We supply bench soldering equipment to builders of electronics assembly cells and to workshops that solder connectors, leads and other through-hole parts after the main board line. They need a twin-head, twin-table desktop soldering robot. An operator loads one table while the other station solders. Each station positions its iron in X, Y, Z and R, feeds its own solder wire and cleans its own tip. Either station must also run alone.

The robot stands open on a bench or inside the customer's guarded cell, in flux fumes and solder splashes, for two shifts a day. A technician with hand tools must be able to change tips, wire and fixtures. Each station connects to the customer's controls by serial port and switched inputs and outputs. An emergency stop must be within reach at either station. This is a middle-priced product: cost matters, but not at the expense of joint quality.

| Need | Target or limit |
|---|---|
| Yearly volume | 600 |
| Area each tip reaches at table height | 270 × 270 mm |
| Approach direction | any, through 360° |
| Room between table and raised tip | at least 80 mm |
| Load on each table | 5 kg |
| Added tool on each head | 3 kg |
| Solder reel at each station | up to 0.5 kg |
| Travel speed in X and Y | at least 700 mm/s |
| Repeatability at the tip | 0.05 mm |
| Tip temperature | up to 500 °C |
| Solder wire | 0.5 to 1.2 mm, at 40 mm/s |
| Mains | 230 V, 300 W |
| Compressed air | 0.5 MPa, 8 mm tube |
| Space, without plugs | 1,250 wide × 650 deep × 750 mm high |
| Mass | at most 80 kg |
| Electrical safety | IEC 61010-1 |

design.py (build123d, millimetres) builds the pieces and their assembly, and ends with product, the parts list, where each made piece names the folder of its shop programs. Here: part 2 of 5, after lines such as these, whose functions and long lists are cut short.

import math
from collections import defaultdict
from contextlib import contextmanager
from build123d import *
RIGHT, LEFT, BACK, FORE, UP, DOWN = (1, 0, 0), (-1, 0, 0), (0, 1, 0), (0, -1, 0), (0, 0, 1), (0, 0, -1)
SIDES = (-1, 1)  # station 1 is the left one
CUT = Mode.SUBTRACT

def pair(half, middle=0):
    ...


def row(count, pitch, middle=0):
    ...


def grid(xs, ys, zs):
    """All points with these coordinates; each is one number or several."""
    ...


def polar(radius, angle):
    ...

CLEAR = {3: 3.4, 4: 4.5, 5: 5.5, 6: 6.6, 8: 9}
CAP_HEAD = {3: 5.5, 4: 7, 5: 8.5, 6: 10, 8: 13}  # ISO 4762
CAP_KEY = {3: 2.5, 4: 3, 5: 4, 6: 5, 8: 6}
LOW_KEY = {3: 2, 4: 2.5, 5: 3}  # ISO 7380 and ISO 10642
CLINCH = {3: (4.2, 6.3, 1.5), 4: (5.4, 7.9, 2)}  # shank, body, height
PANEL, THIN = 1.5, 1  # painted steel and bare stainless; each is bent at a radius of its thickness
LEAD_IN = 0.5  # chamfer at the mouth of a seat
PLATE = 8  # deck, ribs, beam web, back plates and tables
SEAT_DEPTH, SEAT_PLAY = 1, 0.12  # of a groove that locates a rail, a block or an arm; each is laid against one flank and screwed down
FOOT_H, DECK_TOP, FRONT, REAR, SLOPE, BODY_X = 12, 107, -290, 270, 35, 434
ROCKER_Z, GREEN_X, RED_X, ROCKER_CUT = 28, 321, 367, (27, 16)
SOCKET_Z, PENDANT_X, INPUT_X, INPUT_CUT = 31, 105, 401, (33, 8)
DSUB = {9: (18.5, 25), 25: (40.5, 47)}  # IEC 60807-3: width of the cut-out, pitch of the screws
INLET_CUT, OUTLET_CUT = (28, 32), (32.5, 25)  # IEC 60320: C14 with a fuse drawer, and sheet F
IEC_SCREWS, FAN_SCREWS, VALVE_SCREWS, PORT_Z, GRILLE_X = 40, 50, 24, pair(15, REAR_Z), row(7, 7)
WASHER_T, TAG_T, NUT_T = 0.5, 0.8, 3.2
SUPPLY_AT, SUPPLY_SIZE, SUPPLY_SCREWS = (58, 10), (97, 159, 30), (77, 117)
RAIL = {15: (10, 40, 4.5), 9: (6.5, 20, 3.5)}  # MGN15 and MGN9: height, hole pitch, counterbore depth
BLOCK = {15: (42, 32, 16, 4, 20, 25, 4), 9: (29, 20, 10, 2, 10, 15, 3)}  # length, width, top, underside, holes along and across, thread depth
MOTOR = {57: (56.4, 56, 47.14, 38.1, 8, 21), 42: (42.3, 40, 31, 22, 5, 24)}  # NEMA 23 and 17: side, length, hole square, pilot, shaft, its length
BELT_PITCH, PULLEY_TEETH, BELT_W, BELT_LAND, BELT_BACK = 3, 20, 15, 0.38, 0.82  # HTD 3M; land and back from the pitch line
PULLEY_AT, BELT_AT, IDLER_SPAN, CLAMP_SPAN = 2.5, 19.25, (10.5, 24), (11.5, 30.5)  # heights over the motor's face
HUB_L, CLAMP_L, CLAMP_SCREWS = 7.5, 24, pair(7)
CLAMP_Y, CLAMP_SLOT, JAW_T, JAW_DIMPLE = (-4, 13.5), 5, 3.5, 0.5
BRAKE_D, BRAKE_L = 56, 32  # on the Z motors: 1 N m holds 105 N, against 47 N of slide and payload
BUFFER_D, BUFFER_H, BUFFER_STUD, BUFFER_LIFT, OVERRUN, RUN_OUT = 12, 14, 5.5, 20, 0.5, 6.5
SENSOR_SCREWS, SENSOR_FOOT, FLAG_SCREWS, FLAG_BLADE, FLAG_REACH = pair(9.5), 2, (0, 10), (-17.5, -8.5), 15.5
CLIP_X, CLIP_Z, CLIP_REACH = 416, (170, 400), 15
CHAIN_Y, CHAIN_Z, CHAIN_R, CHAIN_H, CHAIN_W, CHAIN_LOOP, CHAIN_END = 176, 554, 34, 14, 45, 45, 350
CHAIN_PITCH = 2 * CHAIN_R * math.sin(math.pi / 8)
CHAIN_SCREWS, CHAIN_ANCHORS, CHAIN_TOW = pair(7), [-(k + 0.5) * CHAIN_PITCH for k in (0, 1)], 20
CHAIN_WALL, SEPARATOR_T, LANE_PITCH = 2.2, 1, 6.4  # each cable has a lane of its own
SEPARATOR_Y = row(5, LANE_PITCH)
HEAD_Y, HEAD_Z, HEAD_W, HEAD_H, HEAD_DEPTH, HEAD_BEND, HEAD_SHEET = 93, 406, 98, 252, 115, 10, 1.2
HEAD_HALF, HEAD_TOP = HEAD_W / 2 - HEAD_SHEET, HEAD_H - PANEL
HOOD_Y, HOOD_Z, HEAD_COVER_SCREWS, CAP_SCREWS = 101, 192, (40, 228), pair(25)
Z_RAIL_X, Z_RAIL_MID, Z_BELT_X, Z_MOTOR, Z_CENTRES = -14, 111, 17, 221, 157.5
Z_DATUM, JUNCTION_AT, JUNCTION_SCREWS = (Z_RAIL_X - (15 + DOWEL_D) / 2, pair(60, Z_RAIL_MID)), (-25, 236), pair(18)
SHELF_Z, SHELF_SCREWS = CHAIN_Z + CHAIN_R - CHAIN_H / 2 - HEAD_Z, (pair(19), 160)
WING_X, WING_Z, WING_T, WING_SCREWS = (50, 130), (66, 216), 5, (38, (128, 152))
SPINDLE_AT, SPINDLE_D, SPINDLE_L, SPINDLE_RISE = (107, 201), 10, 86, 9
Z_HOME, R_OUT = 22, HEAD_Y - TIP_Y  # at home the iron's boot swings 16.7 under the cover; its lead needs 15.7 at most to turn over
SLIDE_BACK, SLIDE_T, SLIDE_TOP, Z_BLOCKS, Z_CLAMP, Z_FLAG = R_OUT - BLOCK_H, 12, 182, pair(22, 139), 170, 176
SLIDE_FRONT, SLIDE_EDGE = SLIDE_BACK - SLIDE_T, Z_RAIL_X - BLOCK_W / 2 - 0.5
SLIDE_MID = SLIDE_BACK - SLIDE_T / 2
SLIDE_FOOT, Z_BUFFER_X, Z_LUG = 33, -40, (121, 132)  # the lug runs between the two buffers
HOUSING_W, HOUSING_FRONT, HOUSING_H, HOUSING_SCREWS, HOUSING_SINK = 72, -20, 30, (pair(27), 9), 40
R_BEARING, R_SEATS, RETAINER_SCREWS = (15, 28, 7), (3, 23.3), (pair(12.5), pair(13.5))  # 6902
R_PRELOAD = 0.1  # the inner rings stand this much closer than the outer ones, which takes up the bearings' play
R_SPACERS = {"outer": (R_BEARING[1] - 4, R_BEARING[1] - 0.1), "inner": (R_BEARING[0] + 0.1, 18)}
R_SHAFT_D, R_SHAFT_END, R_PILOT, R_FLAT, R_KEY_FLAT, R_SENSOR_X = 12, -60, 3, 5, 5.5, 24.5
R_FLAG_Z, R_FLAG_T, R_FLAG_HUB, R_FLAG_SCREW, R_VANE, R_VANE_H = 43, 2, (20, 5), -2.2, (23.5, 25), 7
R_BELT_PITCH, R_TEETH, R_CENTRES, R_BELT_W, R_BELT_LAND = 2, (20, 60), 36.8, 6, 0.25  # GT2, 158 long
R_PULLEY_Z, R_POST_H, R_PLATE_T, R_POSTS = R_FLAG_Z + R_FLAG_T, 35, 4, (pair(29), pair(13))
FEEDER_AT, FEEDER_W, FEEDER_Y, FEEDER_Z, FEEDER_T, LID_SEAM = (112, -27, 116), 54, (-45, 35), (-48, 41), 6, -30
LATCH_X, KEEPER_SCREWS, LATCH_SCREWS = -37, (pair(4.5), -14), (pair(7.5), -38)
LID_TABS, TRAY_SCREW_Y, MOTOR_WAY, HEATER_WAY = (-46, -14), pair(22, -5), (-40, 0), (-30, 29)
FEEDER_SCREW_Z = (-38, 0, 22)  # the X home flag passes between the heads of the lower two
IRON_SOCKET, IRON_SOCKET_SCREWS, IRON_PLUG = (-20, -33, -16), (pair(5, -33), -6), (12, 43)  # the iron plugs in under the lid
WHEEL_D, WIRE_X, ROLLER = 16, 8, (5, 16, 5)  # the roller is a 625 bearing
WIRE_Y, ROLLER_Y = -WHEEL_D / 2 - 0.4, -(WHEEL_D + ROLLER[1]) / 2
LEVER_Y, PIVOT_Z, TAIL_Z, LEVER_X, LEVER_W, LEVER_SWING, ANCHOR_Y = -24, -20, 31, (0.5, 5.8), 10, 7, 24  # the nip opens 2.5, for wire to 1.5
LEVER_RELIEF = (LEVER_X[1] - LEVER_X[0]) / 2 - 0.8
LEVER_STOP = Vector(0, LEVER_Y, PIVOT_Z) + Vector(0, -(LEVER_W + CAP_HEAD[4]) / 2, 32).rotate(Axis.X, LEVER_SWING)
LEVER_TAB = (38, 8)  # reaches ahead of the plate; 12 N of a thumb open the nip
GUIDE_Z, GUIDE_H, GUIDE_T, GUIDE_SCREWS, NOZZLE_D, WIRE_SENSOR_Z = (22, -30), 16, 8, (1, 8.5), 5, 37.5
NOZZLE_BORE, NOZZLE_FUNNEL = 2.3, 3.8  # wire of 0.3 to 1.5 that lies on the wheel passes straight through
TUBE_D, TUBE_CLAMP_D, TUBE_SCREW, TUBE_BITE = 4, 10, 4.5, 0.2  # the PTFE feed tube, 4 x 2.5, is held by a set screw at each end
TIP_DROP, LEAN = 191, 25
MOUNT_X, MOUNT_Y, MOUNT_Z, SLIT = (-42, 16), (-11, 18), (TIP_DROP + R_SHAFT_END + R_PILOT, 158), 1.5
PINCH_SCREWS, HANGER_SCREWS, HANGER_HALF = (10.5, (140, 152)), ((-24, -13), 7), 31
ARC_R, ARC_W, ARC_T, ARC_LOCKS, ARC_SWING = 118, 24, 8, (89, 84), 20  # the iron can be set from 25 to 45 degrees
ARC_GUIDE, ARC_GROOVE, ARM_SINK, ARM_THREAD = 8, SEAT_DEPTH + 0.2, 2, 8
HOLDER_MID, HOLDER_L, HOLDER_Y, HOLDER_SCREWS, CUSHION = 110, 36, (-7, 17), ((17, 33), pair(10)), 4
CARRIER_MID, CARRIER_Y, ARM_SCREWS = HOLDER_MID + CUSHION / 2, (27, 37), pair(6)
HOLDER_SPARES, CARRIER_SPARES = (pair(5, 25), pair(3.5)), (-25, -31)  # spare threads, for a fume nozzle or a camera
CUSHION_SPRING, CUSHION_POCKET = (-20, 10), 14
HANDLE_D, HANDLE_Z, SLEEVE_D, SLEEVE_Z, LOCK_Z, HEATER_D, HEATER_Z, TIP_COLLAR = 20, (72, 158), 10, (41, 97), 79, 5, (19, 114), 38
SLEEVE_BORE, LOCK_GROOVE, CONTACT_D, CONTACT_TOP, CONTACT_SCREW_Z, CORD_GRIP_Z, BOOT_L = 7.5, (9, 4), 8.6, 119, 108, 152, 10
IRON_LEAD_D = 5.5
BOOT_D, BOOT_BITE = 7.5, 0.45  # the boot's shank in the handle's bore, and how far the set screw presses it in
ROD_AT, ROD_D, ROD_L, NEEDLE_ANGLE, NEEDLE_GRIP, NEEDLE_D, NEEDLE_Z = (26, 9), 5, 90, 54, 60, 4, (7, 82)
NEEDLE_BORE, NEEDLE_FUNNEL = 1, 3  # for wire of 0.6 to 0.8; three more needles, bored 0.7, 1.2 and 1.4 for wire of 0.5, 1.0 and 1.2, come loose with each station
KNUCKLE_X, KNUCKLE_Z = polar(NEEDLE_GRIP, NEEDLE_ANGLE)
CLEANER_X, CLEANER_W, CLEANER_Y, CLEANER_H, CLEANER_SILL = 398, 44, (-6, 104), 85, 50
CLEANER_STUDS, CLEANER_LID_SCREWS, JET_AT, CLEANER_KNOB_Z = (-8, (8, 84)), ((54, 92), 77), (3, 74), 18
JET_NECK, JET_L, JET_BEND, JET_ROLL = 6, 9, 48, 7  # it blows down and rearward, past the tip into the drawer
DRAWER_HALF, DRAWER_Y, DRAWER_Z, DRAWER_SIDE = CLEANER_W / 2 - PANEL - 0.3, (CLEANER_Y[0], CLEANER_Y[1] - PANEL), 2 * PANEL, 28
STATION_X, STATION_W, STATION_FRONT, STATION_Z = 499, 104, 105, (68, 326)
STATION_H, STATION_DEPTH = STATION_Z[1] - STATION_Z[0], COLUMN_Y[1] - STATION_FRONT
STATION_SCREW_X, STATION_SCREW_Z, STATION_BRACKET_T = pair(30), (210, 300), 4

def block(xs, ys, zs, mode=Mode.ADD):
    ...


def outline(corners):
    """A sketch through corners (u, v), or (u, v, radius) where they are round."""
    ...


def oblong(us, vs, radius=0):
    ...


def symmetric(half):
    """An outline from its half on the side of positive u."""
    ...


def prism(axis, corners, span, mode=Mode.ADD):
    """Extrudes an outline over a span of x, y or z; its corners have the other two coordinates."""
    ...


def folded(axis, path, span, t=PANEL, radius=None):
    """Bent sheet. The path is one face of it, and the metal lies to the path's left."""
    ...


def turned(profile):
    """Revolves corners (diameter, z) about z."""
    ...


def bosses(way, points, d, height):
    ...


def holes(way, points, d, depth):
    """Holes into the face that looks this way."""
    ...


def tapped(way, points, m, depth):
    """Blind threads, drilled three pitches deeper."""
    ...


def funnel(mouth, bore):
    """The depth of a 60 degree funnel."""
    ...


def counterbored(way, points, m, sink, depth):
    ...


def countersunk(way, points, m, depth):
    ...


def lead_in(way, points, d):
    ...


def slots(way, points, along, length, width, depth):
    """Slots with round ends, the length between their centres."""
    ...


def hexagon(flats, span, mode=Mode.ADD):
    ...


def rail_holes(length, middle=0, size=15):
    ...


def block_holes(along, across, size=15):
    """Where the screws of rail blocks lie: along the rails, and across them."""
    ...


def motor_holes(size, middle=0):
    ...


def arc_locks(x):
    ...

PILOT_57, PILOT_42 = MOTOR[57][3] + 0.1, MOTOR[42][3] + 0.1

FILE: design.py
def make_head_cap():
    half, bend = HEAD_W / 2, 2 * PANEL
    with BuildPart() as cap:
        prism("z", symmetric([(half, -HEAD_DEPTH, HEAD_BEND + HEAD_SHEET), (half, HOOD_Y - bend)]), (HEAD_TOP, HEAD_H))
        folded("x", [(HOOD_Y, HOOD_Z), (HOOD_Y, HEAD_H), (0, HEAD_H)], pair(half - bend))
        for side in SIDES:
            block((side * (half - bend), side * half), (PLATE - 1, HOOD_Y), (HEAD_TOP, HEAD_H), CUT)
        folded("y", [(half, HOOD_Z), (half, HEAD_H), (-half, HEAD_H), (-half, HOOD_Z)], (PLATE + 0.5, HOOD_Y - bend))  # round the Z motor
        holes(UP, grid(CAP_SCREWS, PLATE / 2, HEAD_H), CLEAR[3], PANEL)
        slots(BACK, grid(row(8, 10), HOOD_Y, Z_MOTOR - 2), UP, 30, 4, PANEL)  # vents for the Z motor
    return cap.part


def make_chain_bracket():
    chain = CHAIN_Y - HEAD_Y
    with BuildPart() as bracket:
        folded("x", [(chain + CHAIN_W / 2 + PANEL, SHELF_Z), (PLATE, SHELF_Z), (PLATE, SHELF_Z - 26)], pair(27))
        holes(FORE, grid(SHELF_SCREWS[0], PLATE, SHELF_SCREWS[1]), CLEAR[4], PANEL)
        holes(UP, grid(pair(CHAIN_TOW), [chain + v for v in CHAIN_SCREWS], SHELF_Z), CLINCH[3][0], PANEL)
    return bracket.part


def make_z_slide():
    foot, inner, ear, lug = SLIDE_FOOT, Z_BELT_X - CLAMP_Y[1] - 0.5, Z_BELT_X + 6, Z_BUFFER_X - BUFFER_D / 2
    with BuildPart() as slide:
        prism("y", [(-foot, 0), (foot, 0), (foot, 18), (inner, 18, 5.5), (inner, Z_CLAMP - CLAMP_L / 2, 5.5), (ear, Z_CLAMP - CLAMP_L / 2), (ear, SLIDE_TOP),
                    (SLIDE_EDGE, SLIDE_TOP), (SLIDE_EDGE, Z_LUG[1], 5.5), (lug, Z_LUG[1]), (lug, Z_LUG[0]), (SLIDE_EDGE, Z_LUG[0], 5.5),
                    (SLIDE_EDGE, 24, 5.5), (-foot, 18)], (SLIDE_FRONT, SLIDE_BACK))
        block((inner, foot), (R_OUT + PLATE - CLAMP_SPAN[1], SLIDE_BACK), (100, SLIDE_TOP), CUT)  # seat of the belt clamp
        along, across = block_holes(Z_BLOCKS, [Z_RAIL_X])
        counterbored(FORE, grid(across, SLIDE_FRONT, along), 3, 3.5, SLIDE_T)
        holes(FORE, grid(Z_BELT_X, SLIDE_FRONT, [Z_CLAMP + v for v in CLAMP_SCREWS]), CLEAR[3], SLIDE_T)
        holes(FORE, grid(HOUSING_SCREWS[0], SLIDE_FRONT, HOUSING_SCREWS[1]), 5, SLIDE_T)
        tapped(LEFT, grid(SLIDE_EDGE, SLIDE_MID, [Z_FLAG - v for v in FLAG_SCREWS]), 3, 6)
    return slide.part


def make_r_housing():
    with BuildPart() as housing:
        prism("z", oblong(pair(HOUSING_W / 2), (HOUSING_FRONT, SLIDE_FRONT), 2), (0, HOUSING_H))
        prism("z", oblong(pair(18), (22, 52), 6.5), (0, HOUSING_H), CUT)
        holes(UP, [(0, 0, HOUSING_H)], R_BEARING[1], HOUSING_H - R_SEATS[0])  # H7, one bore for both bearings
        lead_in(UP, [(0, 0, HOUSING_H)], R_BEARING[1])
        Hole(R_BEARING[1] / 2 - 1.5)
        counterbored(FORE, grid(HOUSING_SCREWS[0], HOUSING_FRONT, HOUSING_SCREWS[1]), 5, HOUSING_SINK, SLIDE_FRONT - HOUSING_FRONT)
        tapped(UP, grid(*RETAINER_SCREWS, HOUSING_H) + grid(R_SENSOR_X, SENSOR_SCREWS, HOUSING_H)
               + grid(R_POSTS[0], [R_CENTRES + y for y in R_POSTS[1]], HOUSING_H), 3, 8)
    return housing.part


def make_r_shaft():
    journal, seat, top, d = R_BEARING[0] + 0.01, R_FLAG_Z - R_FLAG_HUB[1], R_PULLEY_Z + 16.5, R_SHAFT_D - 0.02
    with BuildPart() as shaft:  # k6 in the bearings; M15 x 1 for the locknut above the relief
        turned([(6, R_SHAFT_END), (d - 1, R_SHAFT_END), (d, R_SHAFT_END + 0.5), (d, -1), (18, -1), (18, R_SEATS[0]), (journal, R_SEATS[0]),
                (journal, HOUSING_H - 2), (13.5, HOUSING_H - 2), (13.5, HOUSING_H), (journal, HOUSING_H), (journal, seat - 0.75), (13.5, seat),
                (d, seat), (d, top - 0.5), (d - 1, top), (6, top)])
        block(pair(journal), (-journal, -R_FLAT), (seat, top), CUT)  # flat for the set screws of flag and pulley
        block(pair(journal), (R_KEY_FLAT, journal), pair(5, sum(MOUNT_Z) / 2 - TIP_DROP), CUT)  # flat that clocks the iron's mount
    return shaft.part


def make_bearing_spacer(ring):  # the two are faced as a pair, the inner one shorter: that, not the locknut, sets the preload
    length = R_SEATS[1] - R_SEATS[0] - R_BEARING[2] - (R_PRELOAD if ring == "inner" else 0)
    with BuildPart() as spacer:
        turned(oblong(R_SPACERS[ring], (0, length)))
    return spacer.part


def make_bearing_retainer():
    with BuildPart() as retainer:
        with BuildSketch():
            RectangleRounded(34, 36, 4)
            Circle(R_BEARING[1] / 2 - 1.5, mode=CUT)
        extrude(amount=PANEL)
        holes(UP, grid(*RETAINER_SCREWS, PANEL), CLEAR[3], PANEL)
    return retainer.part


def make_r_flag():  # a half-circle vane: the switch is dark on one side of home and lit on the other, so R always homes the short way
    (hub, drop), outer = R_FLAG_HUB, 2 * R_VANE[1]
    with BuildPart() as flag:
        turned([(R_SHAFT_D, -drop), (hub, -drop), (hub, 0), (outer, 0), (outer, R_FLAG_T), (R_SHAFT_D, R_FLAG_T)])
        revolve(Plane.XZ * outline(oblong(R_VANE, (-R_VANE_H, 0))), Axis.Z, 180)
        holes(FORE, [(0, -hub / 2, R_FLAG_SCREW)], 3, hub / 2)
    return flag.part


def make_r_motor_plate():  # the slots tighten the belt
    with BuildPart() as plate:
        with BuildSketch():
            RectangleRounded(72, 42, 3)
            Circle(PILOT_42 / 2 + 0.1, mode=CUT)
        extrude(amount=R_PLATE_T)
        holes(DOWN, grid(motor_holes(42), motor_holes(42), 0), CLEAR[3], R_PLATE_T)
        slots(DOWN, grid(*R_POSTS, 0), BACK, 2, CLEAR[3], R_PLATE_T)
    return plate.part


# ======== Wire feeders

def make_feeder_bracket():
    (inner, outer), (low, high), (x, _, z) = WING_X, WING_Z, FEEDER_AT
    tab_x, (tab_low, tab_high) = WING_SCREWS[0] - 9, pair(22, sum(WING_SCREWS[1]) / 2)
    with BuildPart() as bracket:
        prism("y", [(inner, low, 2), (outer, low, 2), (outer, high, 2), (inner, high, 2), (inner, tab_high, 2), (tab_x, tab_high, 2),
                    (tab_x, tab_low, 2), (inner, tab_low, 2)], pair(WING_T / 2))
        holes(BACK, grid(WING_SCREWS[0], WING_T / 2, WING_SCREWS[1]) + [(SPINDLE_AT[0], WING_T / 2, SPINDLE_AT[1])], CLEAR[4], WING_T)
        holes(BACK, grid(x - FEEDER_T / 2, WING_T / 2, [z + v for v in FEEDER_SCREW_Z]), 3.6, WING_T)
        holes(BACK, [(x + u, WING_T / 2, z + v) for u, v in (MOTOR_WAY, HEATER_WAY)], 12, WING_T)
        for tab in LID_TABS:
            slots(BACK, [(x + tab, WING_T / 2, z + FEEDER_Z[1] - 0.8)], RIGHT, 8, 4, WING_T)
    return bracket.part


def make_feeder_plate(side=1):
    mid = -FEEDER_T / 2
    with BuildPart() as plate:
        prism("x", oblong(FEEDER_Y, FEEDER_Z, 2), (-FEEDER_T, 0))
        holes(RIGHT, [(0, 0, 0)], PILOT_42, FEEDER_T)
        countersunk(RIGHT, grid(0, motor_holes(42), motor_holes(42)), 3, FEEDER_T)
        holes(RIGHT, grid(0, GUIDE_SCREWS, (*GUIDE_Z, WIRE_SENSOR_Z)) + grid(0, *IRON_SOCKET_SCREWS), 3, FEEDER_T)
        holes(RIGHT, [(0, LEVER_Y, PIVOT_Z), (0, ANCHOR_Y, TAIL_Z), LEVER_STOP], 4, FEEDER_T)
        tapped(BACK, grid(mid, FEEDER_Y[1], FEEDER_SCREW_Z), 3, 8)
        tapped(DOWN, grid(mid, TRAY_SCREW_Y, FEEDER_Z[0]), 3, 6)
        tapped(FORE, [(mid, FEEDER_Y[0], LATCH_SCREWS[1])], 3, 6)
        if side < 0:
            mirror(about=Plane.YZ, mode=Mode.REPLACE)
    return plate.part


def make_feeder_tray(side=1):
    face, under = FEEDER_Y[0] - THIN, FEEDER_Z[0] - THIN
    with BuildPart() as tray:
        folded("x", [(face, LID_SEAM - 0.5), (face, under), (FEEDER_Y[1] - 0.5, under)], (-FEEDER_W, 0), THIN)
        holes(DOWN, grid(-FEEDER_T / 2, TRAY_SCREW_Y, under), CLEAR[3], THIN)
        holes(DOWN, [(*IRON_SOCKET[:2], under)], IRON_PLUG[0] + 2, THIN)  # the iron's plug stands in this hole, so its lead never meets the edge
        holes(FORE, [(-FEEDER_T / 2, face, LATCH_SCREWS[1])], CLEAR[3], THIN)
        holes(FORE, grid([LATCH_X + x for x in LATCH_SCREWS[0]], face, LATCH_SCREWS[1]), CLINCH[3][0], THIN)
        if side < 0:
            mirror(about=Plane.YZ, mode=Mode.REPLACE)
    return tray.part


def make_feeder_lid(side=1):  # its tabs hook into the bracket, and the latch holds it down
    face, top = FEEDER_Y[0] - THIN, FEEDER_Z[1] + THIN
    with BuildPart() as lid:
        folded("x", [(FEEDER_Y[1] - 0.5, top), (face, top), (face, LID_SEAM + 0.5)], (-FEEDER_W, 0), THIN)
        for x in LID_TABS:
            block(pair(4, x), pair(WING_T, FEEDER_Y[1]), (top - THIN, top))
        holes(FORE, grid([LATCH_X + x for x in KEEPER_SCREWS[0]], face, KEEPER_SCREWS[1]), CLINCH[3][0], THIN)
        holes(FORE, [(-9, face, -17)], 5, THIN)
        if side < 0:
            mirror(about=Plane.YZ, mode=Mode.REPLACE)
    return lid.part


def make_socket_bracket():  # about the iron's socket
    wall, height = -FEEDER_T - IRON_SOCKET[0], IRON_SOCKET_SCREWS[1] - IRON_SOCKET[2]
    with BuildPart() as bracket:
        folded("y", [(-10, 0), (wall, 0), (wall, height + 5)], pair(10), THIN)
        holes(DOWN, [(0, 0, 0)], IRON_PLUG[0] + 0.2, THIN)
        holes(RIGHT, grid(wall, [y - IRON_SOCKET[1] for y in IRON_SOCKET_SCREWS[0]], height), CLEAR[3], THIN)
    return bracket.part


def make_feed_wheel():  # its rim is knurled
    with BuildPart() as wheel:
        turned([(5.02, -2.5), (WHEEL_D, -2.5), (WHEEL_D, 2.5), (14, 2.5), (14, 9.5), (13, 10), (5.02, 10)])
        holes(RIGHT, [(7, 0, 6.5)], 3, 7)
    return wheel.part


def make_pressure_lever():  # about its pivot
    roller_y, roller_z, tail, half, thick = ROLLER_Y - LEVER_Y, -PIVOT_Z, TAIL_Z - PIVOT_Z, LEVER_W / 2, LEVER_X[1] - LEVER_X[0]
    with BuildPart() as lever:
        prism("x", [(-half, -6, 4), (half + 1, -6, 4), (half + 1, 8, 3), (roller_y + 6, roller_z - 4, 4), (roller_y + 6, roller_z + 4, 4),
                    (half, roller_z + 13, 3), (half, tail + half, 4), (-LEVER_TAB[0], tail + half, 2), (-LEVER_TAB[0], tail + half - LEVER_TAB[1], 4),
                    (-half, tail + half - LEVER_TAB[1], 3)], pair(thick / 2))
        for side in SIDES:  # a boss that bears on the roller's inner ring only, for either hand
            block((side * LEVER_RELIEF, side * thick), pair(2 * LEVER_W), pair(11, roller_z), CUT)
            bosses((side, 0, 0), [(0, roller_y, roller_z)], 8, thick / 2)
        holes(RIGHT, [(thick / 2, 0, 0)], 5.03, thick)
        holes(RIGHT, [(thick / 2, roller_y, roller_z)], 5, thick)
        holes(RIGHT, [(thick / 2, 0, tail)], 4, thick)
        holes(FORE, [(0, -half, GUIDE_Z[0] - PIVOT_Z)], 3, LEVER_W)  # the gap screw bears on the inlet guide; a turn opens the nip 0.24
    return lever.part


def make_guide_block():
    with BuildPart() as guide:
        block((0, GUIDE_H), (WIRE_Y - 6, 13), pair(GUIDE_T / 2))
        holes(UP, [(WIRE_X, WIRE_Y, GUIDE_T / 2)], NOZZLE_D + 0.1, GUIDE_T)
        holes(RIGHT, [(GUIDE_H, WIRE_Y, 0)], 3, GUIDE_H - WIRE_X)
        holes(RIGHT, grid(GUIDE_H, GUIDE_SCREWS, 0), CLEAR[3], GUIDE_H)
    return guide.part


def make_nozzle(length, head, socket=0):
    """A wire guide with a funnel where the wire enters; the outlet's head has a socket for the feed tube."""
    bore, depth = NOZZLE_BORE, funnel(NOZZLE_FUNNEL, NOZZLE_BORE)
    outlet = [(TUBE_D + 0.1, head), (TUBE_D + 0.1, head - socket), (bore, head - socket), (bore, depth - length), (NOZZLE_FUNNEL, -length)]
    inside = outlet if socket else [(NOZZLE_FUNNEL, head), (bore, head - depth), (bore, -length)]
    d = TUBE_CLAMP_D if socket else 8
    with BuildPart() as nozzle:
        turned([(NOZZLE_D - 0.5, -length), (NOZZLE_D, 1 - length), (NOZZLE_D, 0), (d, 0), (d, head - 0.5), (d - 1, head), *inside])
        if socket:
            holes(RIGHT, [(d / 2, 0, head - TUBE_SCREW)], 3, d / 2)
    return nozzle.part


def make_reel_spindle():  # it rises toward its tip, so the reel leans on the bracket
    with BuildPart() as spindle:
        with Locations((0, 0, -5)):
            Cylinder(SPINDLE_D / 2, SPINDLE_L + 5, align=(Align.CENTER, Align.CENTER, Align.MIN))
        root = (0, *polar(1, -90 + SPINDLE_RISE))
        split(bisect_by=Plane((0, 0, 0), z_dir=root), keep=Keep.BOTTOM)
        tapped(root, [(0, 0, 0)], 4, 8)
    return spindle.part


def make_reel_collar():
    with BuildPart() as collar:
        turned([(SPINDLE_D + 0.1, -4), (15, -4), (16, -3.5), (16, 3.5), (15, 4), (SPINDLE_D + 0.1, 4)])
        holes(BACK, [(0, 8, 0)], 3, 8)
    return collar.part


# ======== Irons and their mounts

def make_shaft_clamp():
    height = MOUNT_Z[1] - MOUNT_Z[0]
    with BuildPart() as clamp:
        prism("z", oblong(MOUNT_X, MOUNT_Y, 1.5), MOUNT_Z)
        holes(UP, [(0, 0, MOUNT_Z[1])], R_SHAFT_D, height)  # H7
        lead_in(UP, [(0, 0, MOUNT_Z[1])], R_SHAFT_D)
        holes(BACK, grid(PINCH_SCREWS[0], MOUNT_Y[1], PINCH_SCREWS[1]), CLEAR[4], MOUNT_Y[1])
        holes(FORE, grid(PINCH_SCREWS[0], MOUNT_Y[0], PINCH_SCREWS[1]), 4, -MOUNT_Y[0])
        block((0, MOUNT_X[1]), pair(SLIT / 2), MOUNT_Z, CUT)
        counterbored(UP, grid(*HANGER_SCREWS, MOUNT_Z[1]), 4, 6, height)
        holes(BACK, [(0, MOUNT_Y[1], sum(MOUNT_Z) / 2)], 4, MOUNT_Y[1])  # for the set screw on the shaft's flat
    return clamp.part


def arc_band(width, span, mode=Mode.ADD):
    """A ring about the tip along the arc arm's middle line, over a span of x."""
    with BuildSketch(Plane.YZ.offset(min(span))) as band:
        Circle(ARC_R + width / 2)
        Circle(ARC_R - width / 2, mode=CUT)
    extrude(band.sketch, abs(span[1] - span[0]), dir=RIGHT, mode=mode)


def make_hanger():  # centred on the shaft's end; a curved tongue at either end guides the arc arm
    ys, zs, end = (-8, MOUNT_Y[1]), (MOUNT_Z[0] - 24, MOUNT_Z[0]), HANGER_HALF + SEAT_DEPTH
    with BuildPart() as hanger:
        arc_band(ARC_GUIDE, pair(end))
        block(pair(end), ys, zs, Mode.INTERSECT)
        block(pair(HANGER_HALF), ys, zs)
        holes(UP, [(0, 0, MOUNT_Z[0])], R_SHAFT_D, R_PILOT)
        holes(UP, [(0, 0, MOUNT_Z[0])], 6.5, 24)  # carries on the shaft's bore
        tapped(UP, grid(*HANGER_SCREWS, MOUNT_Z[0]), 4, 8)
        for side in SIDES:
            tapped((side, 0, 0), arc_locks(side * end), 4, 12)
    return hanger.part


def arc_ticks():
    return [ARC_LOCKS[1] - a for a in range(0, ARC_SWING + 1, 5)]


def make_arc_arm():  # its slot is centred on the tip, which stays on the R axis at any lean
    end = ARC_LOCKS[1] - ARC_SWING
    seat = Rot(LEAN, 0, 0) * Plane.XZ.offset(ARM_SINK - CARRIER_Y[1]).location
    with BuildPart() as arm:
        with BuildSketch(Plane.YZ):
            Circle(ARC_R + ARC_W / 2)
            Circle(ARC_R - ARC_W / 2, mode=CUT)
            Polygon((0, 0), polar(2 * ARC_R, end - 4), polar(2 * ARC_R, 90 + LEAN), align=None, mode=Mode.INTERSECT)
            SlotArc(Edge.make_circle(ARC_R, start_angle=end, end_angle=ARC_LOCKS[0]), CLEAR[4], mode=CUT)
        extrude(amount=ARC_T / 2, both=True)
        split(bisect_by=Plane(seat), keep=Keep.BOTTOM)
        tapped(Plane(seat).z_dir, [(seat * Pos(0, CARRIER_MID + v)).position for v in ARM_SCREWS], 3, ARM_THREAD)
        for side in SIDES:
            arc_band(ARC_GUIDE + SEAT_PLAY, (side * ARC_T / 2, side * (ARC_T / 2 - ARC_GROOVE)), CUT)
            for angle in arc_ticks():  # a tick for each 5 degrees
                slots((side, 0, 0), [(side * ARC_T / 2, *polar(ARC_R + 7.5, angle))], (0, *polar(1, angle)), 4, 1, 0.3)
    return arm.part


def make_iron_carrier():  # its two ledges end the cushion's travel
    gap, (face, back) = (HOLDER_L + CUSHION) / 2, CARRIER_Y
    with BuildPart() as carrier:
        block((MOUNT_X[0], 12), (face - SEAT_DEPTH, back), pair(gap + 5))
        block(pair((BLOCK[9][1] + SEAT_PLAY) / 2), (0, face), pair(HOLDER_L), CUT)  # seats of the cushion's block and of the arc arm
        block(pair((ARC_T + SEAT_PLAY) / 2, -HANGER_HALF - ARC_T / 2), (back - ARM_SINK, back), pair(HOLDER_L), CUT)
        for side in SIDES:
            block(pair(7, CUSHION_SPRING[0] - 1), (5, face), (side * gap, side * (gap + 5)))
        along, across = block_holes([0], [0], 9)
        counterbored(BACK, grid(across, back, along), 3, 4.5, back - face)
        holes(BACK, grid(-HANGER_HALF - ARC_T / 2, back, ARM_SCREWS), CLEAR[3], back - face + SEAT_DEPTH)
        holes(BACK, grid(CARRIER_SPARES[0], back, ARM_SCREWS), 3, back - face + SEAT_DEPTH)
        for side in SIDES:
            tapped((0, 0, side), [(CARRIER_SPARES[1], (face + back - SEAT_DEPTH - ARM_SINK) / 2, side * (gap + 5))], 4, 8)
    return carrier.part


def make_iron_holder():
    front, back, half = HOLDER_Y[0], HOLDER_Y[1] + SEAT_DEPTH, HOLDER_L / 2
    with BuildPart() as holder:
        with BuildSketch():
            add(outline([(0, front), (38, front, 2), (38, back, 1), (-26, back, 1), (-26, 3, 1), (0, 3)]))
            Circle(HANDLE_D / 2 + 3)
            fillet([vertices().sort_by_distance(p)[0] for p in ((11, front, 0), (-13, 3, 0))], 4.5)
            Circle(HANDLE_D / 2, mode=CUT)  # H7
        extrude(amount=half, both=True)
        block(pair((9 + SEAT_PLAY) / 2), (HOLDER_Y[1], back), pair(half), CUT)  # seat of the cushion's rail
        holes(UP, [(*ROD_AT, half)], ROD_D + 0.1, HOLDER_L)
        holes(FORE, grid(HOLDER_SCREWS[0], front, HOLDER_SCREWS[1]), CLEAR[3], -front)
        tapped(FORE, grid(HOLDER_SCREWS[0], 0, HOLDER_SCREWS[1]), 3, 10)
        tapped(FORE, grid(HOLDER_SPARES[0], front, HOLDER_SPARES[1]), 3, 3.5)
        block((0, 40), pair(SLIT / 2), pair(half), CUT)
        holes(BACK, grid(0, back, rail_holes(HOLDER_L, size=9)) + [(ROD_AT[0], back, 0)], 3, back - ROD_AT[1])
        for side in SIDES:  # a spring pocket at each end, for either hand
            holes((0, 0, side), [(*CUSHION_SPRING, side * half)], 6.5, CUSHION_POCKET)
            lead_in((0, 0, side), [(0, 0, side * half)], HANDLE_D)
    return holder.part


def make_iron_handle():
    low, high = HANDLE_Z
    d, socket = HANDLE_D - 0.02, SLEEVE_D + 0.05
    with BuildPart() as handle:
        turned([(socket, low), (d - 4, low), (d, low + 2), (d, high - 3), (d - 6, high), (BOOT_D, high), (BOOT_D, CONTACT_TOP),
                (CONTACT_D + 0.1, CONTACT_TOP), (CONTACT_D + 0.1, SLEEVE_Z[1]), (socket, SLEEVE_Z[1])])
        holes(LEFT, grid(-HANDLE_D / 2, 0, (LOCK_Z, CONTACT_SCREW_Z, CORD_GRIP_Z)), 3, HANDLE_D / 2)
    return handle.part

def make_heater_sleeve():  # plugs into the handle up to a shoulder, so a new tip keeps its place; M10 x 1 for the tip nut
    (low, high), groove, (start, end) = SLEEVE_Z, LOCK_GROOVE[0], pair(LOCK_GROOVE[1] / 2, LOCK_Z)
    with BuildPart() as sleeve:  # its wall passes 9 W, which the holder gives to the air; 125 N on the tip stress it to 105 MPa at the hot end
        turned([(HEATER_D + 0.1, low), (SLEEVE_D - 1.5, low), (SLEEVE_D, low + 0.75), (SLEEVE_D, low + 9), (8.5, low + 9), (8.5, low + 11), (SLEEVE_D, low + 11),
                (SLEEVE_D, start), (groove, start), (groove, end), (SLEEVE_D, end),  # the thumb screw stands in this groove, so a slack one still keeps the sleeve
                (SLEEVE_D, high - 0.3), (SLEEVE_D - 0.6, high), (SLEEVE_BORE, high), (SLEEVE_BORE, low + 13), (HEATER_D + 0.1, low + 13)])
    return sleeve.part


def make_tip_nut():  # knurled; M10 x 1
    low, high = TIP_COLLAR - 3, SLEEVE_Z[0] + 8
    with BuildPart() as nut:
        turned([(7.2, low), (12, low), (14, low + 1), (14, high), (SLEEVE_D, high), (SLEEVE_D, TIP_COLLAR + 2), (9, TIP_COLLAR + 2), (9, TIP_COLLAR), (7.2, TIP_COLLAR)])
    return nut.part


def make_needle_rod():
    with BuildPart() as rod:
        Cylinder(ROD_D / 2, ROD_L, align=(Align.CENTER, Align.CENTER, Align.MAX))
    return rod.part


def make_rod_clamp():  # about the rod
    reach = KNUCKLE_X - ROD_AT[0]
    with BuildPart() as clamp:
        block((-8, 15), pair(5), pair(5))
        Hole(ROD_D / 2 + 0.05)
        holes(LEFT, [(-8, 0, 0)], 3, 8)
        holes(BACK, [(reach, 5, 0)], 4.2, 10)
    return clamp.part


def make_needle_swivel():  # about the needle; its M4 stud is drawn against the rod clamp
    with BuildPart() as swivel:
        turned([(0, -8), (9, -8), (10, -7.5), (10, 4), (4, 4), (4, 18.5), (3, 19), (0, 19)])
        holes(RIGHT, [(5, 0, 0)], NEEDLE_D + 0.1, 10)
        holes(DOWN, [(0, 0, -8)], 3, 8)
    return swivel.part


def make_wire_needle():
    low, high = NEEDLE_Z
    with BuildPart() as needle:
        turned([(NEEDLE_BORE, low), (2.4, low), (NEEDLE_D, low + 8), (NEEDLE_D, high), (NEEDLE_FUNNEL, high), (NEEDLE_BORE, high - funnel(NEEDLE_FUNNEL, NEEDLE_BORE))])
    return needle.part


def make_tube_coupling():  # joins the feed tube to the needle
    with BuildPart() as coupling:
        turned(oblong((TUBE_D + 0.1, TUBE_CLAMP_D), pair(2 * TUBE_SCREW)))
        holes(RIGHT, grid(TUBE_CLAMP_D / 2, 0, pair(TUBE_SCREW)), 3, TUBE_CLAMP_D / 2)
    return coupling.part


# ======== Tip cleaners

def make_cleaner_side(side=1):  # the outer wall, which carries the jet
    half = CLEANER_W / 2
    with BuildPart() as wall:
        folded("y", [(-half, 0), (half, 0), (half, CLEANER_H)], CLEANER_Y)
        holes(DOWN, grid(*CLEANER_STUDS, 0), CLEAR[4], PANEL)
        holes(RIGHT, grid(half, *CLEANER_LID_SCREWS), CLINCH[3][0], PANEL)
        holes(RIGHT, [(half, *JET_AT)], CLEAR[5], PANEL)
        if side < 0:
            mirror(about=Plane.YZ, mode=Mode.REPLACE)
    return wall.part


def make_cleaner_wall(side=1):  # shuts the cleaner toward the table and the rear
    (front, rear), half, bend = CLEANER_Y, CLEANER_W / 2, 2 * PANEL
    with BuildPart() as wall:
        folded("x", [(front, PANEL), (rear, PANEL), (rear, CLEANER_H)], pair(half - bend))
        folded("y", [(-half, CLEANER_H), (-half, PANEL), (0, PANEL)], (front, rear - bend))
        block((-half, PANEL - half), CLEANER_Y, (PANEL + bend, CLEANER_H))
        holes(DOWN, grid(*CLEANER_STUDS, PANEL), 4, PANEL)
        holes(LEFT, grid(-half, *CLEANER_LID_SCREWS), CLINCH[3][0], PANEL)
        if side < 0:
            mirror(about=Plane.YZ, mode=Mode.REPLACE)
    return wall.part


def make_cleaner_tray():  # the dross drawer, pulled out by its knob
    (front, rear), half, bend = DRAWER_Y, DRAWER_HALF, 2 * THIN
    with BuildPart() as tray:
        folded("x", [(front, CLEANER_SILL), (front, DRAWER_Z), (rear, DRAWER_Z), (rear, CLEANER_SILL)], pair(half - bend), THIN)
        folded("y", [(-half, DRAWER_SIDE), (-half, DRAWER_Z), (half, DRAWER_Z), (half, DRAWER_SIDE)], (front + bend, rear - bend), THIN)
        for side in SIDES:
            block((side * half, side * (half - THIN)), DRAWER_Y, (DRAWER_Z + bend, DRAWER_SIDE))
        holes(FORE, [(0, front, CLEANER_KNOB_Z)], CLINCH[4][0], THIN)
    return tray.part


def make_cleaner_lid():
    half, top = CLEANER_W / 2 + THIN, CLEANER_H + 2 * THIN
    with BuildPart() as lid:
        folded("y", [(half, top - 15), (half, top), (-half, top), (-half, top - 15)], (42, CLEANER_Y[1]), THIN)
        holes(RIGHT, grid(half, *CLEANER_LID_SCREWS), CLEAR[3], 2 * half)
    return lid.part


# ======== Standard parts

def shank(m, length):
    return [(0, -length), (0.77 * m, -length), (m, 0.12 * m - length)]


def make_cap_screw(m, length):
    head = CAP_HEAD[m]
    with BuildPart() as screw:
        turned([*shank(m, length), (m, 0), (head, 0), (head, 0.9 * m), (0.9 * head, m), (0, m)])
        hexagon(CAP_KEY[m], (0.45 * m, m), CUT)
    return screw.part


def make_button_screw(m, length):
    with BuildPart() as screw:
        turned([*shank(m, length), (m, 0), (1.9 * m, 0), (1.9 * m, 0.1 * m), (1.6 * m, 0.33 * m), (0.9 * m, 0.55 * m), (0, 0.55 * m)])
        hexagon(LOW_KEY[m], (0.2 * m, m), CUT)
    return screw.part


def make_countersunk_screw(m, length):
    with BuildPart() as screw:
        turned([*shank(m, length), (m, -0.62 * m), (2.24 * m, 0), (0, 0)])
        hexagon(LOW_KEY[m], (-0.44 * m, 0), CUT)
    return screw.part


def make_set_screw(m, length):
    with BuildPart() as screw:
        turned([*shank(m, length), (m, 0), (0, 0)])
        hexagon(m / 2, (-1.5, 0), CUT)
    return screw.part


def make_shoulder_screw():
    with BuildPart() as screw:
        turned([*shank(4, 8), (4, -2), (3, -2), (3, 0), (4.98, 0), (4.98, 6), (9, 6), (9, 10), (0, 10)])
        hexagon(2.5, (8, 10), CUT)
    return screw.part


def make_thumb_screw():
    with BuildPart() as screw:
        turned([*shank(3, 10), (3, 0), (5, 0), (5, 10), (8, 10), (8, 18, 1), (0, 18)])
    return screw.part


def make_nut(m, flats, height):
    with BuildPart() as nut:
        hexagon(flats, (0, height))
        Hole(m / 2)
    return nut.part


def make_locknut():
    with BuildPart() as nut:
        Cylinder(9.5, 2.5, align=(Align.CENTER, Align.CENTER, Align.MIN))
        hexagon(20, (2.5, 7))
        Hole(R_BEARING[0] / 2)
    return nut.part


def make_ring(bore, outer, height):
    """A washer, a bearing's ring or a clinch standoff."""
    with BuildPart() as ring:
        turned(oblong((bore, outer), (0, height)))
    return ring.part


def make_clinch_nut(m):
    neck, body, height = CLINCH[m]
    with BuildPart() as nut:
        turned([(m, -0.9), (neck, -0.9), (neck, 0), (body, 0), (body, height), (m, height)])
    return nut.part


def make_pin(d, length):
    with BuildPart() as pin:
        Cylinder(d / 2, length, align=(Align.CENTER, Align.CENTER, Align.MIN))
        chamfer(pin.edges().sort_by(Axis.Z)[-1], d / 10)
    return pin.part


def make_standoff(height):
    with BuildPart() as standoff:
        hexagon(5.5, (0, height))
        bosses(DOWN, [(0, 0, 0)], 3, 6)
        holes(UP, [(0, 0, height)], 3, 7)
    return standoff.part


def make_foot():
    with BuildPart() as foot:
        turned([(0, -FOOT_H), (28, -FOOT_H, 2), (32, 0), (8, 0), (8, 12), (0, 12)])
    return foot.part


def make_buffer():
    with BuildPart() as buffer:
        turned([(0, -BUFFER_STUD), (4, -BUFFER_STUD), (4, 0), (BUFFER_D, 0), (BUFFER_D, BUFFER_H), (0, BUFFER_H)])
    return buffer.part


def make_drawer_knob():
    with BuildPart() as knob:
        turned([*shank(4, 5), (4, 0), (7, 0), (7, 5), (10, 5), (10, 10, 1.5), (0, 10)])
    return knob.part


def make_grommet(hole, plate):
    with BuildPart() as grommet:
        turned([(hole - 4, -plate - 2), (hole - 1, -plate - 2), (hole + 1, -plate), (hole, -plate), (hole, 0), (hole + 5, 0), (hole + 5, 2, 1), (hole - 4, 2, 1)])
    return grommet.part


def make_cable_clip():
    with BuildPart() as clip:
        block((-5, CLIP_REACH), pair(5), (0, PANEL))
        bosses(BACK, [(CLIP_REACH, -5, 10.5)], 20, 10)
        holes(BACK, [(CLIP_REACH, 5, 10.5)], 17, 10)
        holes(DOWN, [(0, 0, 0)], CLEAR[4], PANEL)
    return clip.part


def make_earth_tag():
    with BuildPart() as tag:
        prism("z", oblong((-4, 14), pair(4), 3), (0, TAG_T))
        Hole(2.15)
    return tag.part


# ======== Bought drive parts

def rail_section(size, play=0.0):
    half, waist, height = size / 2 + play, 0.42 * size + play, RAIL[size][0]
    return symmetric([(half, 0), (half, 0.45 * height), (waist, 0.58 * height), (waist, 0.68 * height), (half, 0.8 * height), (half, height + play)])


def make_rail(size, length):
    height, _, sink = RAIL[size]
    with BuildPart() as rail:
        prism("x", rail_section(size), pair(length / 2))
        with Locations(*grid(rail_holes(length, size=size), 0, height)):
            CounterBoreHole(1.75, 3, sink)
    return rail.part


def make_rail_block(size):
    length, width, top, under, _, _, depth = BLOCK[size]
    with BuildPart() as carriage:
        block(pair(0.32 * length), pair(width / 2), (under, top))
        block(pair(length / 2), pair(width / 2 - 0.5), (under, top - 0.6))  # end caps with their wipers
        prism("x", rail_section(size, 0.05), pair(length), CUT)
        holes(UP, grid(*block_holes([0], [0], size), top), 3, depth)
    return carriage.part


def make_motor(size, brake=False):
    side, length, _, pilot, shaft, _ = MOTOR[size]
    corners = grid(motor_holes(size), motor_holes(size), 0)
    with BuildPart() as motor:
        for span, inset in (((-5, 0), 0), ((12 - length, -5), 0.4), ((-length, 12 - length), 0)):  # front cap, stator, rear cap
            prism("z", oblong(pair(side / 2 - inset), pair(side / 2 - inset), 5), span)
        turned([(0, 0), (pilot, 0), (pilot, 1.6 - LEAD_IN), (pilot - 2 * LEAD_IN, 1.6), (0, 1.6)])
        holes(UP, [(0, 0, 1.6)], shaft + 0.1, length - 2)
        block(pair(6), (-side / 2, 3 - side / 2), pair(3, 6 - length), CUT)  # keyed socket
        if size == 57:
            holes(UP, corners, 5.1, 5)
            for x, y, _ in corners:
                prism("z", oblong(pair(9.5, 1.2 * x), pair(9.5, 1.2 * y), 4.8), (-length, -5), CUT)
        else:
            holes(UP, corners, 3, 4.5)
        if brake:
            bosses(DOWN, [(0, 0, -length)], BRAKE_D, BRAKE_L)
            block(pair(4), (-BRAKE_D / 2, 3 - BRAKE_D / 2), pair(2.5, -length - 4), CUT)  # keyed socket of its coil
    return motor.part


def make_motor_shaft(size):
    _, length, _, _, d, reach = MOTOR[size]
    with BuildPart() as shaft:
        turned([(0, 4 - length), (d, 4 - length), (d, reach - 0.4), (d - 0.8, reach), (0, reach)])
        block((d / 2 - 0.5, d), pair(d), (4, reach), CUT)
    return shaft.part


def toothed_rim(teeth, pitch, land, span):
    """A pulley's teeth over a span of z, with a flange at each end."""
    radius = teeth * pitch / math.tau - land
    with BuildSketch(Plane.XY.offset(span[0])) as rim:
        Circle(radius)
        with PolarLocations(radius - 0.1 * pitch, teeth):
            Circle(0.31 * pitch, mode=CUT)
    extrude(rim.sketch, span[1] - span[0])
    bosses(UP, [(0, 0, span[0] - 1), (0, 0, span[1])], round(2 * radius + 4), 1)


def make_pulley(teeth, pitch, land, face, hub, bore, screw):
    with BuildPart() as pulley:
        bosses(UP, [(0, 0, 0)], hub, HUB_L)
        toothed_rim(teeth, pitch, land, (HUB_L + 1, HUB_L + 1 + face))
        Hole(bore / 2)
        holes(RIGHT, [(hub / 2, 0, HUB_L / 2)], screw, hub / 2)
    return pulley.part


def make_idler():
    with BuildPart() as idler:
        toothed_rim(PULLEY_TEETH, BELT_PITCH, BELT_LAND, pair(BELT_W / 2 + 0.5, BELT_AT))
        Hole(4.55)
        holes(DOWN, [(0, 0, IDLER_SPAN[1] - 0.5)], 13, 10)
    return idler.part


def make_belt(first, second, centres, land, back, width):
    with BuildPart() as belt:
        with BuildSketch():
            touch = math.degrees(math.acos((first - second) / centres))
            for grow, mode in ((back, Mode.ADD), (-land, CUT)):
                (ax, ay), (bx, by) = polar(first + grow, touch), polar(second + grow, touch)
                with BuildLine():
                    ThreePointArc((ax, ay), (-first - grow, 0), (ax, -ay))
                    Line((ax, -ay), (centres + bx, -by))
                    ThreePointArc((centres + bx, -by), (centres + second + grow, 0), (centres + bx, by))
                    Line((centres + bx, by), (ax, ay))
                make_face(mode=mode)
        extrude(amount=width / 2, both=True)
    return belt.part


def chain_links(joints, width, height):
    """The side plates of a cable chain, from joint to joint in the XZ plane."""
    for k, (a, b) in enumerate(zip(joints, joints[1:])):
        with BuildSketch(Plane.XZ) as link:
            SlotCenterPoint((a + b) / 2, b, height - 0.4 * (k % 2))
        for side in SIDES:
            extrude(Pos(0, side * (width / 2 - CHAIN_WALL), 0) * link.sketch, CHAIN_WALL - 0.6 * (k % 2), dir=(0, side, 0))
    holes(BACK, [(p.X, width / 2, p.Y) for p in joints], 4, 1.2)
    holes(FORE, [(p.X, -width / 2, p.Y) for p in joints], 4, 1.2)


def make_chain_run():
    width = CHAIN_W + 5
    with BuildPart() as chain:
        chain_links([Vector(-k * CHAIN_PITCH, 8.5) for k in range(11)], width, 17)
        for k in range(10):
            block(pair(5, -(k + 0.5) * CHAIN_PITCH), pair(width / 2 - 1), (0, 2.5))
        countersunk(UP, grid(CHAIN_ANCHORS, 0, 2.5), 3, 2.5)
    return chain.part


def make_chain_loop():
    joints = ([Vector(k * CHAIN_PITCH, CHAIN_R) for k in (3, 2, 1)] + [Vector(polar(CHAIN_R, a)) for a in range(90, 271, 45)]
              + [Vector(k * CHAIN_PITCH, -CHAIN_R) for k in (1, 2)])
    floor, links = CHAIN_R - CHAIN_H / 2, [Plane((a + b) / 2, b - a, UP) for a, b in zip(joints[1:], joints[2:])]
    with BuildPart() as chain:
        chain_links(joints, CHAIN_W, CHAIN_H)
        with BuildSketch(Plane.XZ):
            with Locations(*links), GridLocations(1, CHAIN_H - 2.5, 1, 2):
                Rectangle(12, 1.5)
        extrude(amount=CHAIN_W / 2 - 1, both=True)
        with BuildSketch(*[Plane.XZ.offset(y) for y in SEPARATOR_Y]):  # separators in every second link
            with Locations(*links[::2]):
                Rectangle(8, CHAIN_H - 2.5)
        extrude(amount=SEPARATOR_T / 2, both=True)
        block(pair(8, CHAIN_LOOP + CHAIN_TOW), pair(CHAIN_W / 2 - 1), (floor, floor + 2.5))
        countersunk(UP, grid(CHAIN_LOOP + CHAIN_TOW, CHAIN_SCREWS, floor + 2.5), 3, 2.5)
    return chain.part


# ======== Bought electric and air parts; panel parts seat on z = 0 and face +z

def make_home_switch():  # the flag passes along x
    with BuildPart() as switch:
        prism("z", oblong(pair(12.5), pair(3.5), 2), (0, SENSOR_FOOT))
        block(pair(3), pair(6.5), (0, 12))
        block(pair(3), pair(2.5), (4.5, 12), CUT)
        holes(DOWN, grid(SENSOR_SCREWS, 0, 0), 3.2, SENSOR_FOOT)
    return switch.part


def make_wire_sensor():
    with BuildPart() as sensor:
        prism("z", oblong((0, GUIDE_H), (WIRE_Y - 5, 12), 1), pair(3))
        holes(UP, [(WIRE_X, WIRE_Y, 3)], 2.5, 6)
        holes(RIGHT, grid(GUIDE_H, GUIDE_SCREWS, 0), 3.2, GUIDE_H)
    return sensor.part


def make_soldering_tip():  # the cartridge's point; heater and thermocouple are potted in it
    with BuildPart() as tip:
        turned([(0, 0), (2, 0), (7, 12), (7, TIP_COLLAR), (8.6, TIP_COLLAR), (8.6, SLEEVE_Z[0]), (HEATER_D, SLEEVE_Z[0]), (HEATER_D, HEATER_Z[0]), (0, HEATER_Z[0])])
    return tip.part


def make_heater():  # the cartridge's stem: a thin steel sheath, brazed into the tip and earthed by the socket, with the contacts at its end
    with BuildPart() as heater:
        turned([(0, HEATER_Z[0]), (HEATER_D, HEATER_Z[0]), (HEATER_D, HEATER_Z[1] - LEAD_IN), (HEATER_D - 2 * LEAD_IN, HEATER_Z[1]), (0, HEATER_Z[1])])
    return heater.part


def make_cartridge_socket():
    mouth, floor = SLEEVE_Z[1] + 0.5, HEATER_Z[1] + 1
    with BuildPart() as socket:
        turned([(HEATER_D + 1, mouth), (CONTACT_D, mouth), (CONTACT_D, CONTACT_TOP), (0, CONTACT_TOP), (0, floor), (HEATER_D, floor), (HEATER_D, mouth + 1)])
    return socket.part


def make_iron_socket():
    with BuildPart() as socket:
        turned([(0, -18), (9, -18), (9, -12), (IRON_PLUG[0], -12), (IRON_PLUG[0], 0), (14, 0), (14, 1.5), (0, 1.5)])
        holes(UP, [(0, 0, 1.5)], 9, 10)
    return socket.part


def make_iron_plug():  # its collet grips the lead
    d, length = IRON_PLUG
    with BuildPart() as plug:
        turned([(0, -8), (8.9, -8), (8.9, 1.5), (d, 1.5), (d, 28), (d - 2, 28), (d - 2, 36), (7, length), (0, length)])
    return plug.part


def make_sensor_junction():  # five keyed sockets
    with BuildPart() as junction:
        prism("z", oblong(pair(JUNCTION_SCREWS[1] + 3.5), pair(7), 2), (0, SENSOR_FOOT))
        block(pair(14.5), pair(7), (0, 10))
        for x in row(5, 5.5):
            block(pair(2, x), pair(6), (5, 10), CUT)
        holes(DOWN, grid(JUNCTION_SCREWS, 0, 0), 3.2, SENSOR_FOOT)
    return junction.part


def make_cable_boot():
    bore = IRON_LEAD_D + 0.1
    with BuildPart() as boot:
        turned([(bore, -10), (BOOT_D, -10), (BOOT_D, 0), (10, 0), (7, BOOT_L), (bore, BOOT_L)])
    return boot.part


def make_latch():
    with BuildPart() as latch:
        prism("y", oblong(pair(8), pair(4, KEEPER_SCREWS[1]), 2), (-1.5, 0))
        prism("y", oblong(pair(11), pair(5, LATCH_SCREWS[1]), 2), (-1.5, 0))
        prism("x", [(-1, -28), (-6, -28, 2), (-5, -47, 1), (-3, -47), (-1, -43)], pair(4))  # lever
        prism("y", oblong(pair(5), (-32, -17.2), 2), (-3.5, -1))  # bail
        block(pair(3), (-4, 0), (-28, -19.5), CUT)
        holes(BACK, grid(KEEPER_SCREWS[0], 0, KEEPER_SCREWS[1]) + grid(LATCH_SCREWS[0], 0, LATCH_SCREWS[1]), 3.2, 1.5)
    return latch.part


def make_push_button():
    with BuildPart() as button:
        turned([(0, -24), (14, -24), (14, -14), (16, -14), (16, 0), (19, 0), (19, 1), (16, 2), (12.6, 2), (12.6, 1), (12, 1), (12, 3, 0.5), (0, 3)])
        for x in pair(3.5):
            block(pair(0.3, x), pair(1.4), (-30, -24))
    return button.part


def make_stop_body():
    with BuildPart() as body:
        turned([(0, -14), (22, -14), (22, 0), (28, 0), (28, 5), (24, 8), (0, 8)])
        block(pair(7), pair(8), (-42, -14))
    return body.part


def make_stop_head():
    with BuildPart() as head:
        turned([(0, 8), (18, 8), (18, 13), (30, 13), (30, 21, 3), (16, 24, 6), (0, 24)])
        with Locations((0, 0, 16)), PolarLocations(15.6, 12):
            Cylinder(1.5, 12, mode=CUT)
    return head.part


def snap_body(cut, rim, depth):
    """A housing that snaps into a cut-out."""
    prism("z", oblong(pair(rim[0] / 2), pair(rim[1] / 2), 1), (0, 2))
    block(pair(cut[0] / 2 - 0.1), pair(cut[1] / 2 - 0.1), (-depth, 0))
    prism("y", symmetric([(cut[0] / 2 + 0.5, -PANEL), (cut[0] / 2 - 0.2, -7)]), pair(2))


def make_rocker_housing():
    with BuildPart() as housing:
        snap_body(ROCKER_CUT, (30, 20), 17)
        block(pair(10.5), pair(7), (-2, 2), CUT)
        for x, y, _ in grid(pair(5), pair(4), 0):
            block(pair(0.4, x), pair(3.1, y), (-25, -17))
    return housing.part


def make_rocker():
    with BuildPart() as rocker:
        prism("y", [(-10.4, -2), (10.4, -2), (10.4, 6.5, 0.5), (0, 3.5, 15), (-10.4, 3, 0.5)], pair(6.9))
    return rocker.part


def make_input_socket():
    with BuildPart() as socket:
        snap_body(INPUT_CUT, (36, 11), 12)
        block(pair(15), pair(2.8), (-5, 2), CUT)
        bosses(UP, grid(row(10, 2.54), 0, -5), 0.8, 5)
    return socket.part


def make_dsub(ways):  # fitted from behind the panel
    width, pitch = DSUB[ways]
    with BuildPart() as socket:
        prism("z", oblong(pair(pitch / 2 + 3), pair(6.3), 1), (-PANEL - 4, -PANEL))
        prism("z", symmetric([(width / 2 - 2.2, -4, 2), (width / 2 - 0.7, 4, 2)]), (-12, 4.5))
        holes(UP, grid(row(ways // 2 + 1, 2.77), 1.4, 4.5) + grid(row(ways // 2, 2.77), -1.4, 4.5), 1.1, 4)
        holes(UP, grid(pair(pitch / 2), 0, -PANEL), 3, 4)
    return socket.part


def make_jack_screw():
    with BuildPart() as screw:
        hexagon(4.8, (0, 4.5))
        bosses(DOWN, [(0, 0, 0)], 3, 6)
        holes(UP, [(0, 0, 4.5)], 2.4, 3.5)
    return screw.part


def make_mains_socket(depth, pins):  # fitted from behind the panel
    (width, height), lift = (INLET_CUT, 5) if pins else (OUTLET_CUT, 0)
    with BuildPart() as socket:
        prism("z", oblong(pair(IEC_SCREWS / 2 + 5), pair(height / 2 + 2), 4), (-PANEL - 4, -PANEL))
        prism("z", oblong(pair(width / 2 - 0.2), pair(height / 2 - 0.2), 2), (-depth, 2))
        if pins:
            prism("z", symmetric([(12, lift - 8), (12, lift + 3), (7, lift + 8)]), (-14, 2), CUT)
            block(pair(12), (-14, -5), (2, 3))  # fuse drawer
        else:
            prism("z", oblong(pair(15.4), pair(11.4), 3), (-16, 2), CUT)  # groove for the plug's shroud
            prism("z", symmetric([(11.5, -7.5), (11.5, 3), (7, 7.5)]), (-16, 2))
        for x, y in ((-7, -2), (0, 2), (7, -2)):
            block(pair(1, x), pair(2, lift + y), (-14, -1 if pins else 2), Mode.ADD if pins else CUT)
        holes(UP, grid(pair(IEC_SCREWS / 2), 0, -PANEL), 3, 4)
    return socket.part


def make_fan():
    with BuildPart() as fan:
        prism("z", oblong(pair(30), pair(30), 4), (-15, 0))
        Hole(28.5)
        bosses(DOWN, [(0, 0, -1)], 25, 14)
        with Locations((0, 0, -14)), PolarLocations(20, 4):
            Box(19, 3, 2)
        with Locations((0, 0, -6.5)), PolarLocations(19, 7):
            Box(16, 13, 1, rotation=(40, 0, 0))
        holes(UP, grid(pair(FAN_SCREWS / 2), pair(FAN_SCREWS / 2), 0), 4, 15)
    return fan.part


def make_air_inlet():
    with BuildPart() as inlet:
        hexagon(19, (0, 5))
        turned([(0, -24), (14, -24), (14, -14), (16, -14), (16, 0), (14, 0), (14, 16), (0, 16)])
        Hole(4)
    return inlet.part


def make_air_valve():
    with BuildPart() as valve:
        block(pair(11), pair(18), (-22, 0))
        prism("z", oblong(pair(10), pair(13), 3), (-52, -22))  # coil
        bosses(RIGHT, [(-20, 0, -11)], 10, 40)
        holes(RIGHT, [(20, 0, -11)], 4.2, 40)
        holes(UP, grid(0, pair(VALVE_SCREWS / 2), 0), 3, 6)
    return valve.part


def jet_point(along):
    """A point on the jet's axis, beyond its bend."""
    down, aside = polar(along, JET_BEND)
    return aside, 0, -JET_NECK - down


def make_air_jet():  # its stud passes outward through the wall
    with BuildPart() as jet:
        hexagon(8, (-3, 0))
        bosses(UP, [(0, 0, 0)], 5, 6)
        with BuildLine() as path:
            FilletPolyline((0, 0, 6), jet_point(0), jet_point(JET_L), radius=5)
        for d, mode in ((3, Mode.ADD), (1.5, CUT)):
            with BuildSketch(Plane.XY.offset(6)):
                Circle(d / 2)
            sweep(path=path.line, mode=mode)
    return jet.part


def make_air_fitting():
    with BuildPart() as fitting:
        hexagon(9, (0, 6))
        bosses(UP, [(0, 0, 6)], 10, 10)
        Hole(1.25)
        holes(DOWN, [(0, 0, 0)], 5, 5)
        holes(UP, [(0, 0, 16)], 4.1, 9)
    return fitting.part


def make_sponge():  # lies wet in the drawer and quenches the drops
    with BuildPart() as sponge:
        block(pair(DRAWER_HALF - 2 * THIN), (DRAWER_Y[0] + 2 * THIN, DRAWER_Y[1] - 2 * THIN), (0, 8))
    return sponge.part


def make_driver(length, width, height, screws):
    with BuildPart() as driver:
        block(pair(width / 2), pair(length / 2), (0, 3))
        block(pair(width / 2), pair(screws / 2 - 4), (3, height))
        for x in row(6, 7):
            block(pair(1.5, x), pair(length / 2 - 16), (height - 2, height), CUT)
        holes(DOWN, grid(0, pair(screws / 2), 0), 3.5, 3)
    return driver.part


def make_driver_plug():
    with BuildPart() as plug:
        block((0, 9), pair(31), (5, 17))
        holes(UP, grid(4.5, row(12, 5.08), 17), 3, 3)
    return plug.part


def make_power_supply():
    width, length, height = SUPPLY_SIZE
    with BuildPart() as supply:
        block(pair(width / 2), pair(length / 2), (0, height))
        block(pair(width / 2 - 2), (-length, 17 - length / 2), (18, height), CUT)
        bosses(UP, grid(row(7, 9.5), 8 - length / 2, 18), 6, 2)  # L, N, earth, two minus, two plus
        for x in row(9, 9):
            block(pair(2, x), (-45, 65), (height - 1, height), CUT)
        holes(DOWN, grid(pair(SUPPLY_SCREWS[0] / 2), pair(SUPPLY_SCREWS[1] / 2), 0), 3, 3)
    return supply.part


def make_terminal_unit(screws, width, height, poles):
    """The relay, a contactor or a terminal strip: a flanged body with two rows of screw terminals."""
    with BuildPart() as unit:
        prism("z", oblong(pair(screws / 2 + 4), pair(width / 2), 2), (0, 3))
        block(pair(screws / 2 - 5), pair(width / 2), (3, height))
        bosses(UP, grid(row(poles, 10), pair(width / 4), height), 6, 2)
        holes(DOWN, grid(pair(screws / 2), 0, 0), 3.5, 3)
    return unit.part


def make_station_case():  # the temperature controller, from the middle of its front's lower edge
    with BuildPart() as case:
        prism("y", oblong(pair(STATION_W / 2), (0, STATION_H), 2), (1.5, STATION_DEPTH))
        holes(BACK, grid(STATION_SCREW_X, STATION_DEPTH, [z - STATION_Z[0] for z in STATION_SCREW_Z]), 4, 8)
        bosses(BACK, [(0, STATION_DEPTH, 95)], 18, 14)  # heater socket
        block(pair(14), (STATION_DEPTH, STATION_DEPTH + 14), pair(10, 50))  # mains socket
    return case.part


def make_station_front():
    with BuildPart() as front:
        prism("y", oblong(pair(STATION_W / 2), (0, STATION_H), 2), (0, 1.5))
        holes(FORE, grid(row(3, 18), 0, 150), 3, 1.5)  # lamps
    return front.part


def make_station_display():
    with BuildPart() as display:
        prism("y", oblong(pair(22), pair(10, 187), 1), (-0.6, 0))
    return display.part


def make_station_key():
    with BuildPart() as key:
        turned([(0, 0), (8, 0), (8, 2, 1), (0, 2)])
    return key.part


def make_station_switch():
    with BuildPart() as switch:
        prism("x", [(0, 87), (-2, 87), (-2.5, 95), (-5, 103), (0, 103)], pair(6, 30))
    return switch.part


# ======== Where each copy goes, on which body, and in which order

PLACES, BODIES, STEPS = defaultdict(list), defaultdict(list, frame=[]), [[]]
JOINS, JOINTS, STOPS, COUPLES, DRIVES, SPRINGS, TOOLS, CABLES, PLUGS = [], [], [], [], [], [], [], [], {}
SCREW_KINDS = {"Cap screw": "ISO4762", "Button screw": "ISO7380", "Countersunk screw": "ISO10642", "Set screw": "ISO4026"}
CAP, BUTTON, SUNK, GRUB = SCREW_KINDS
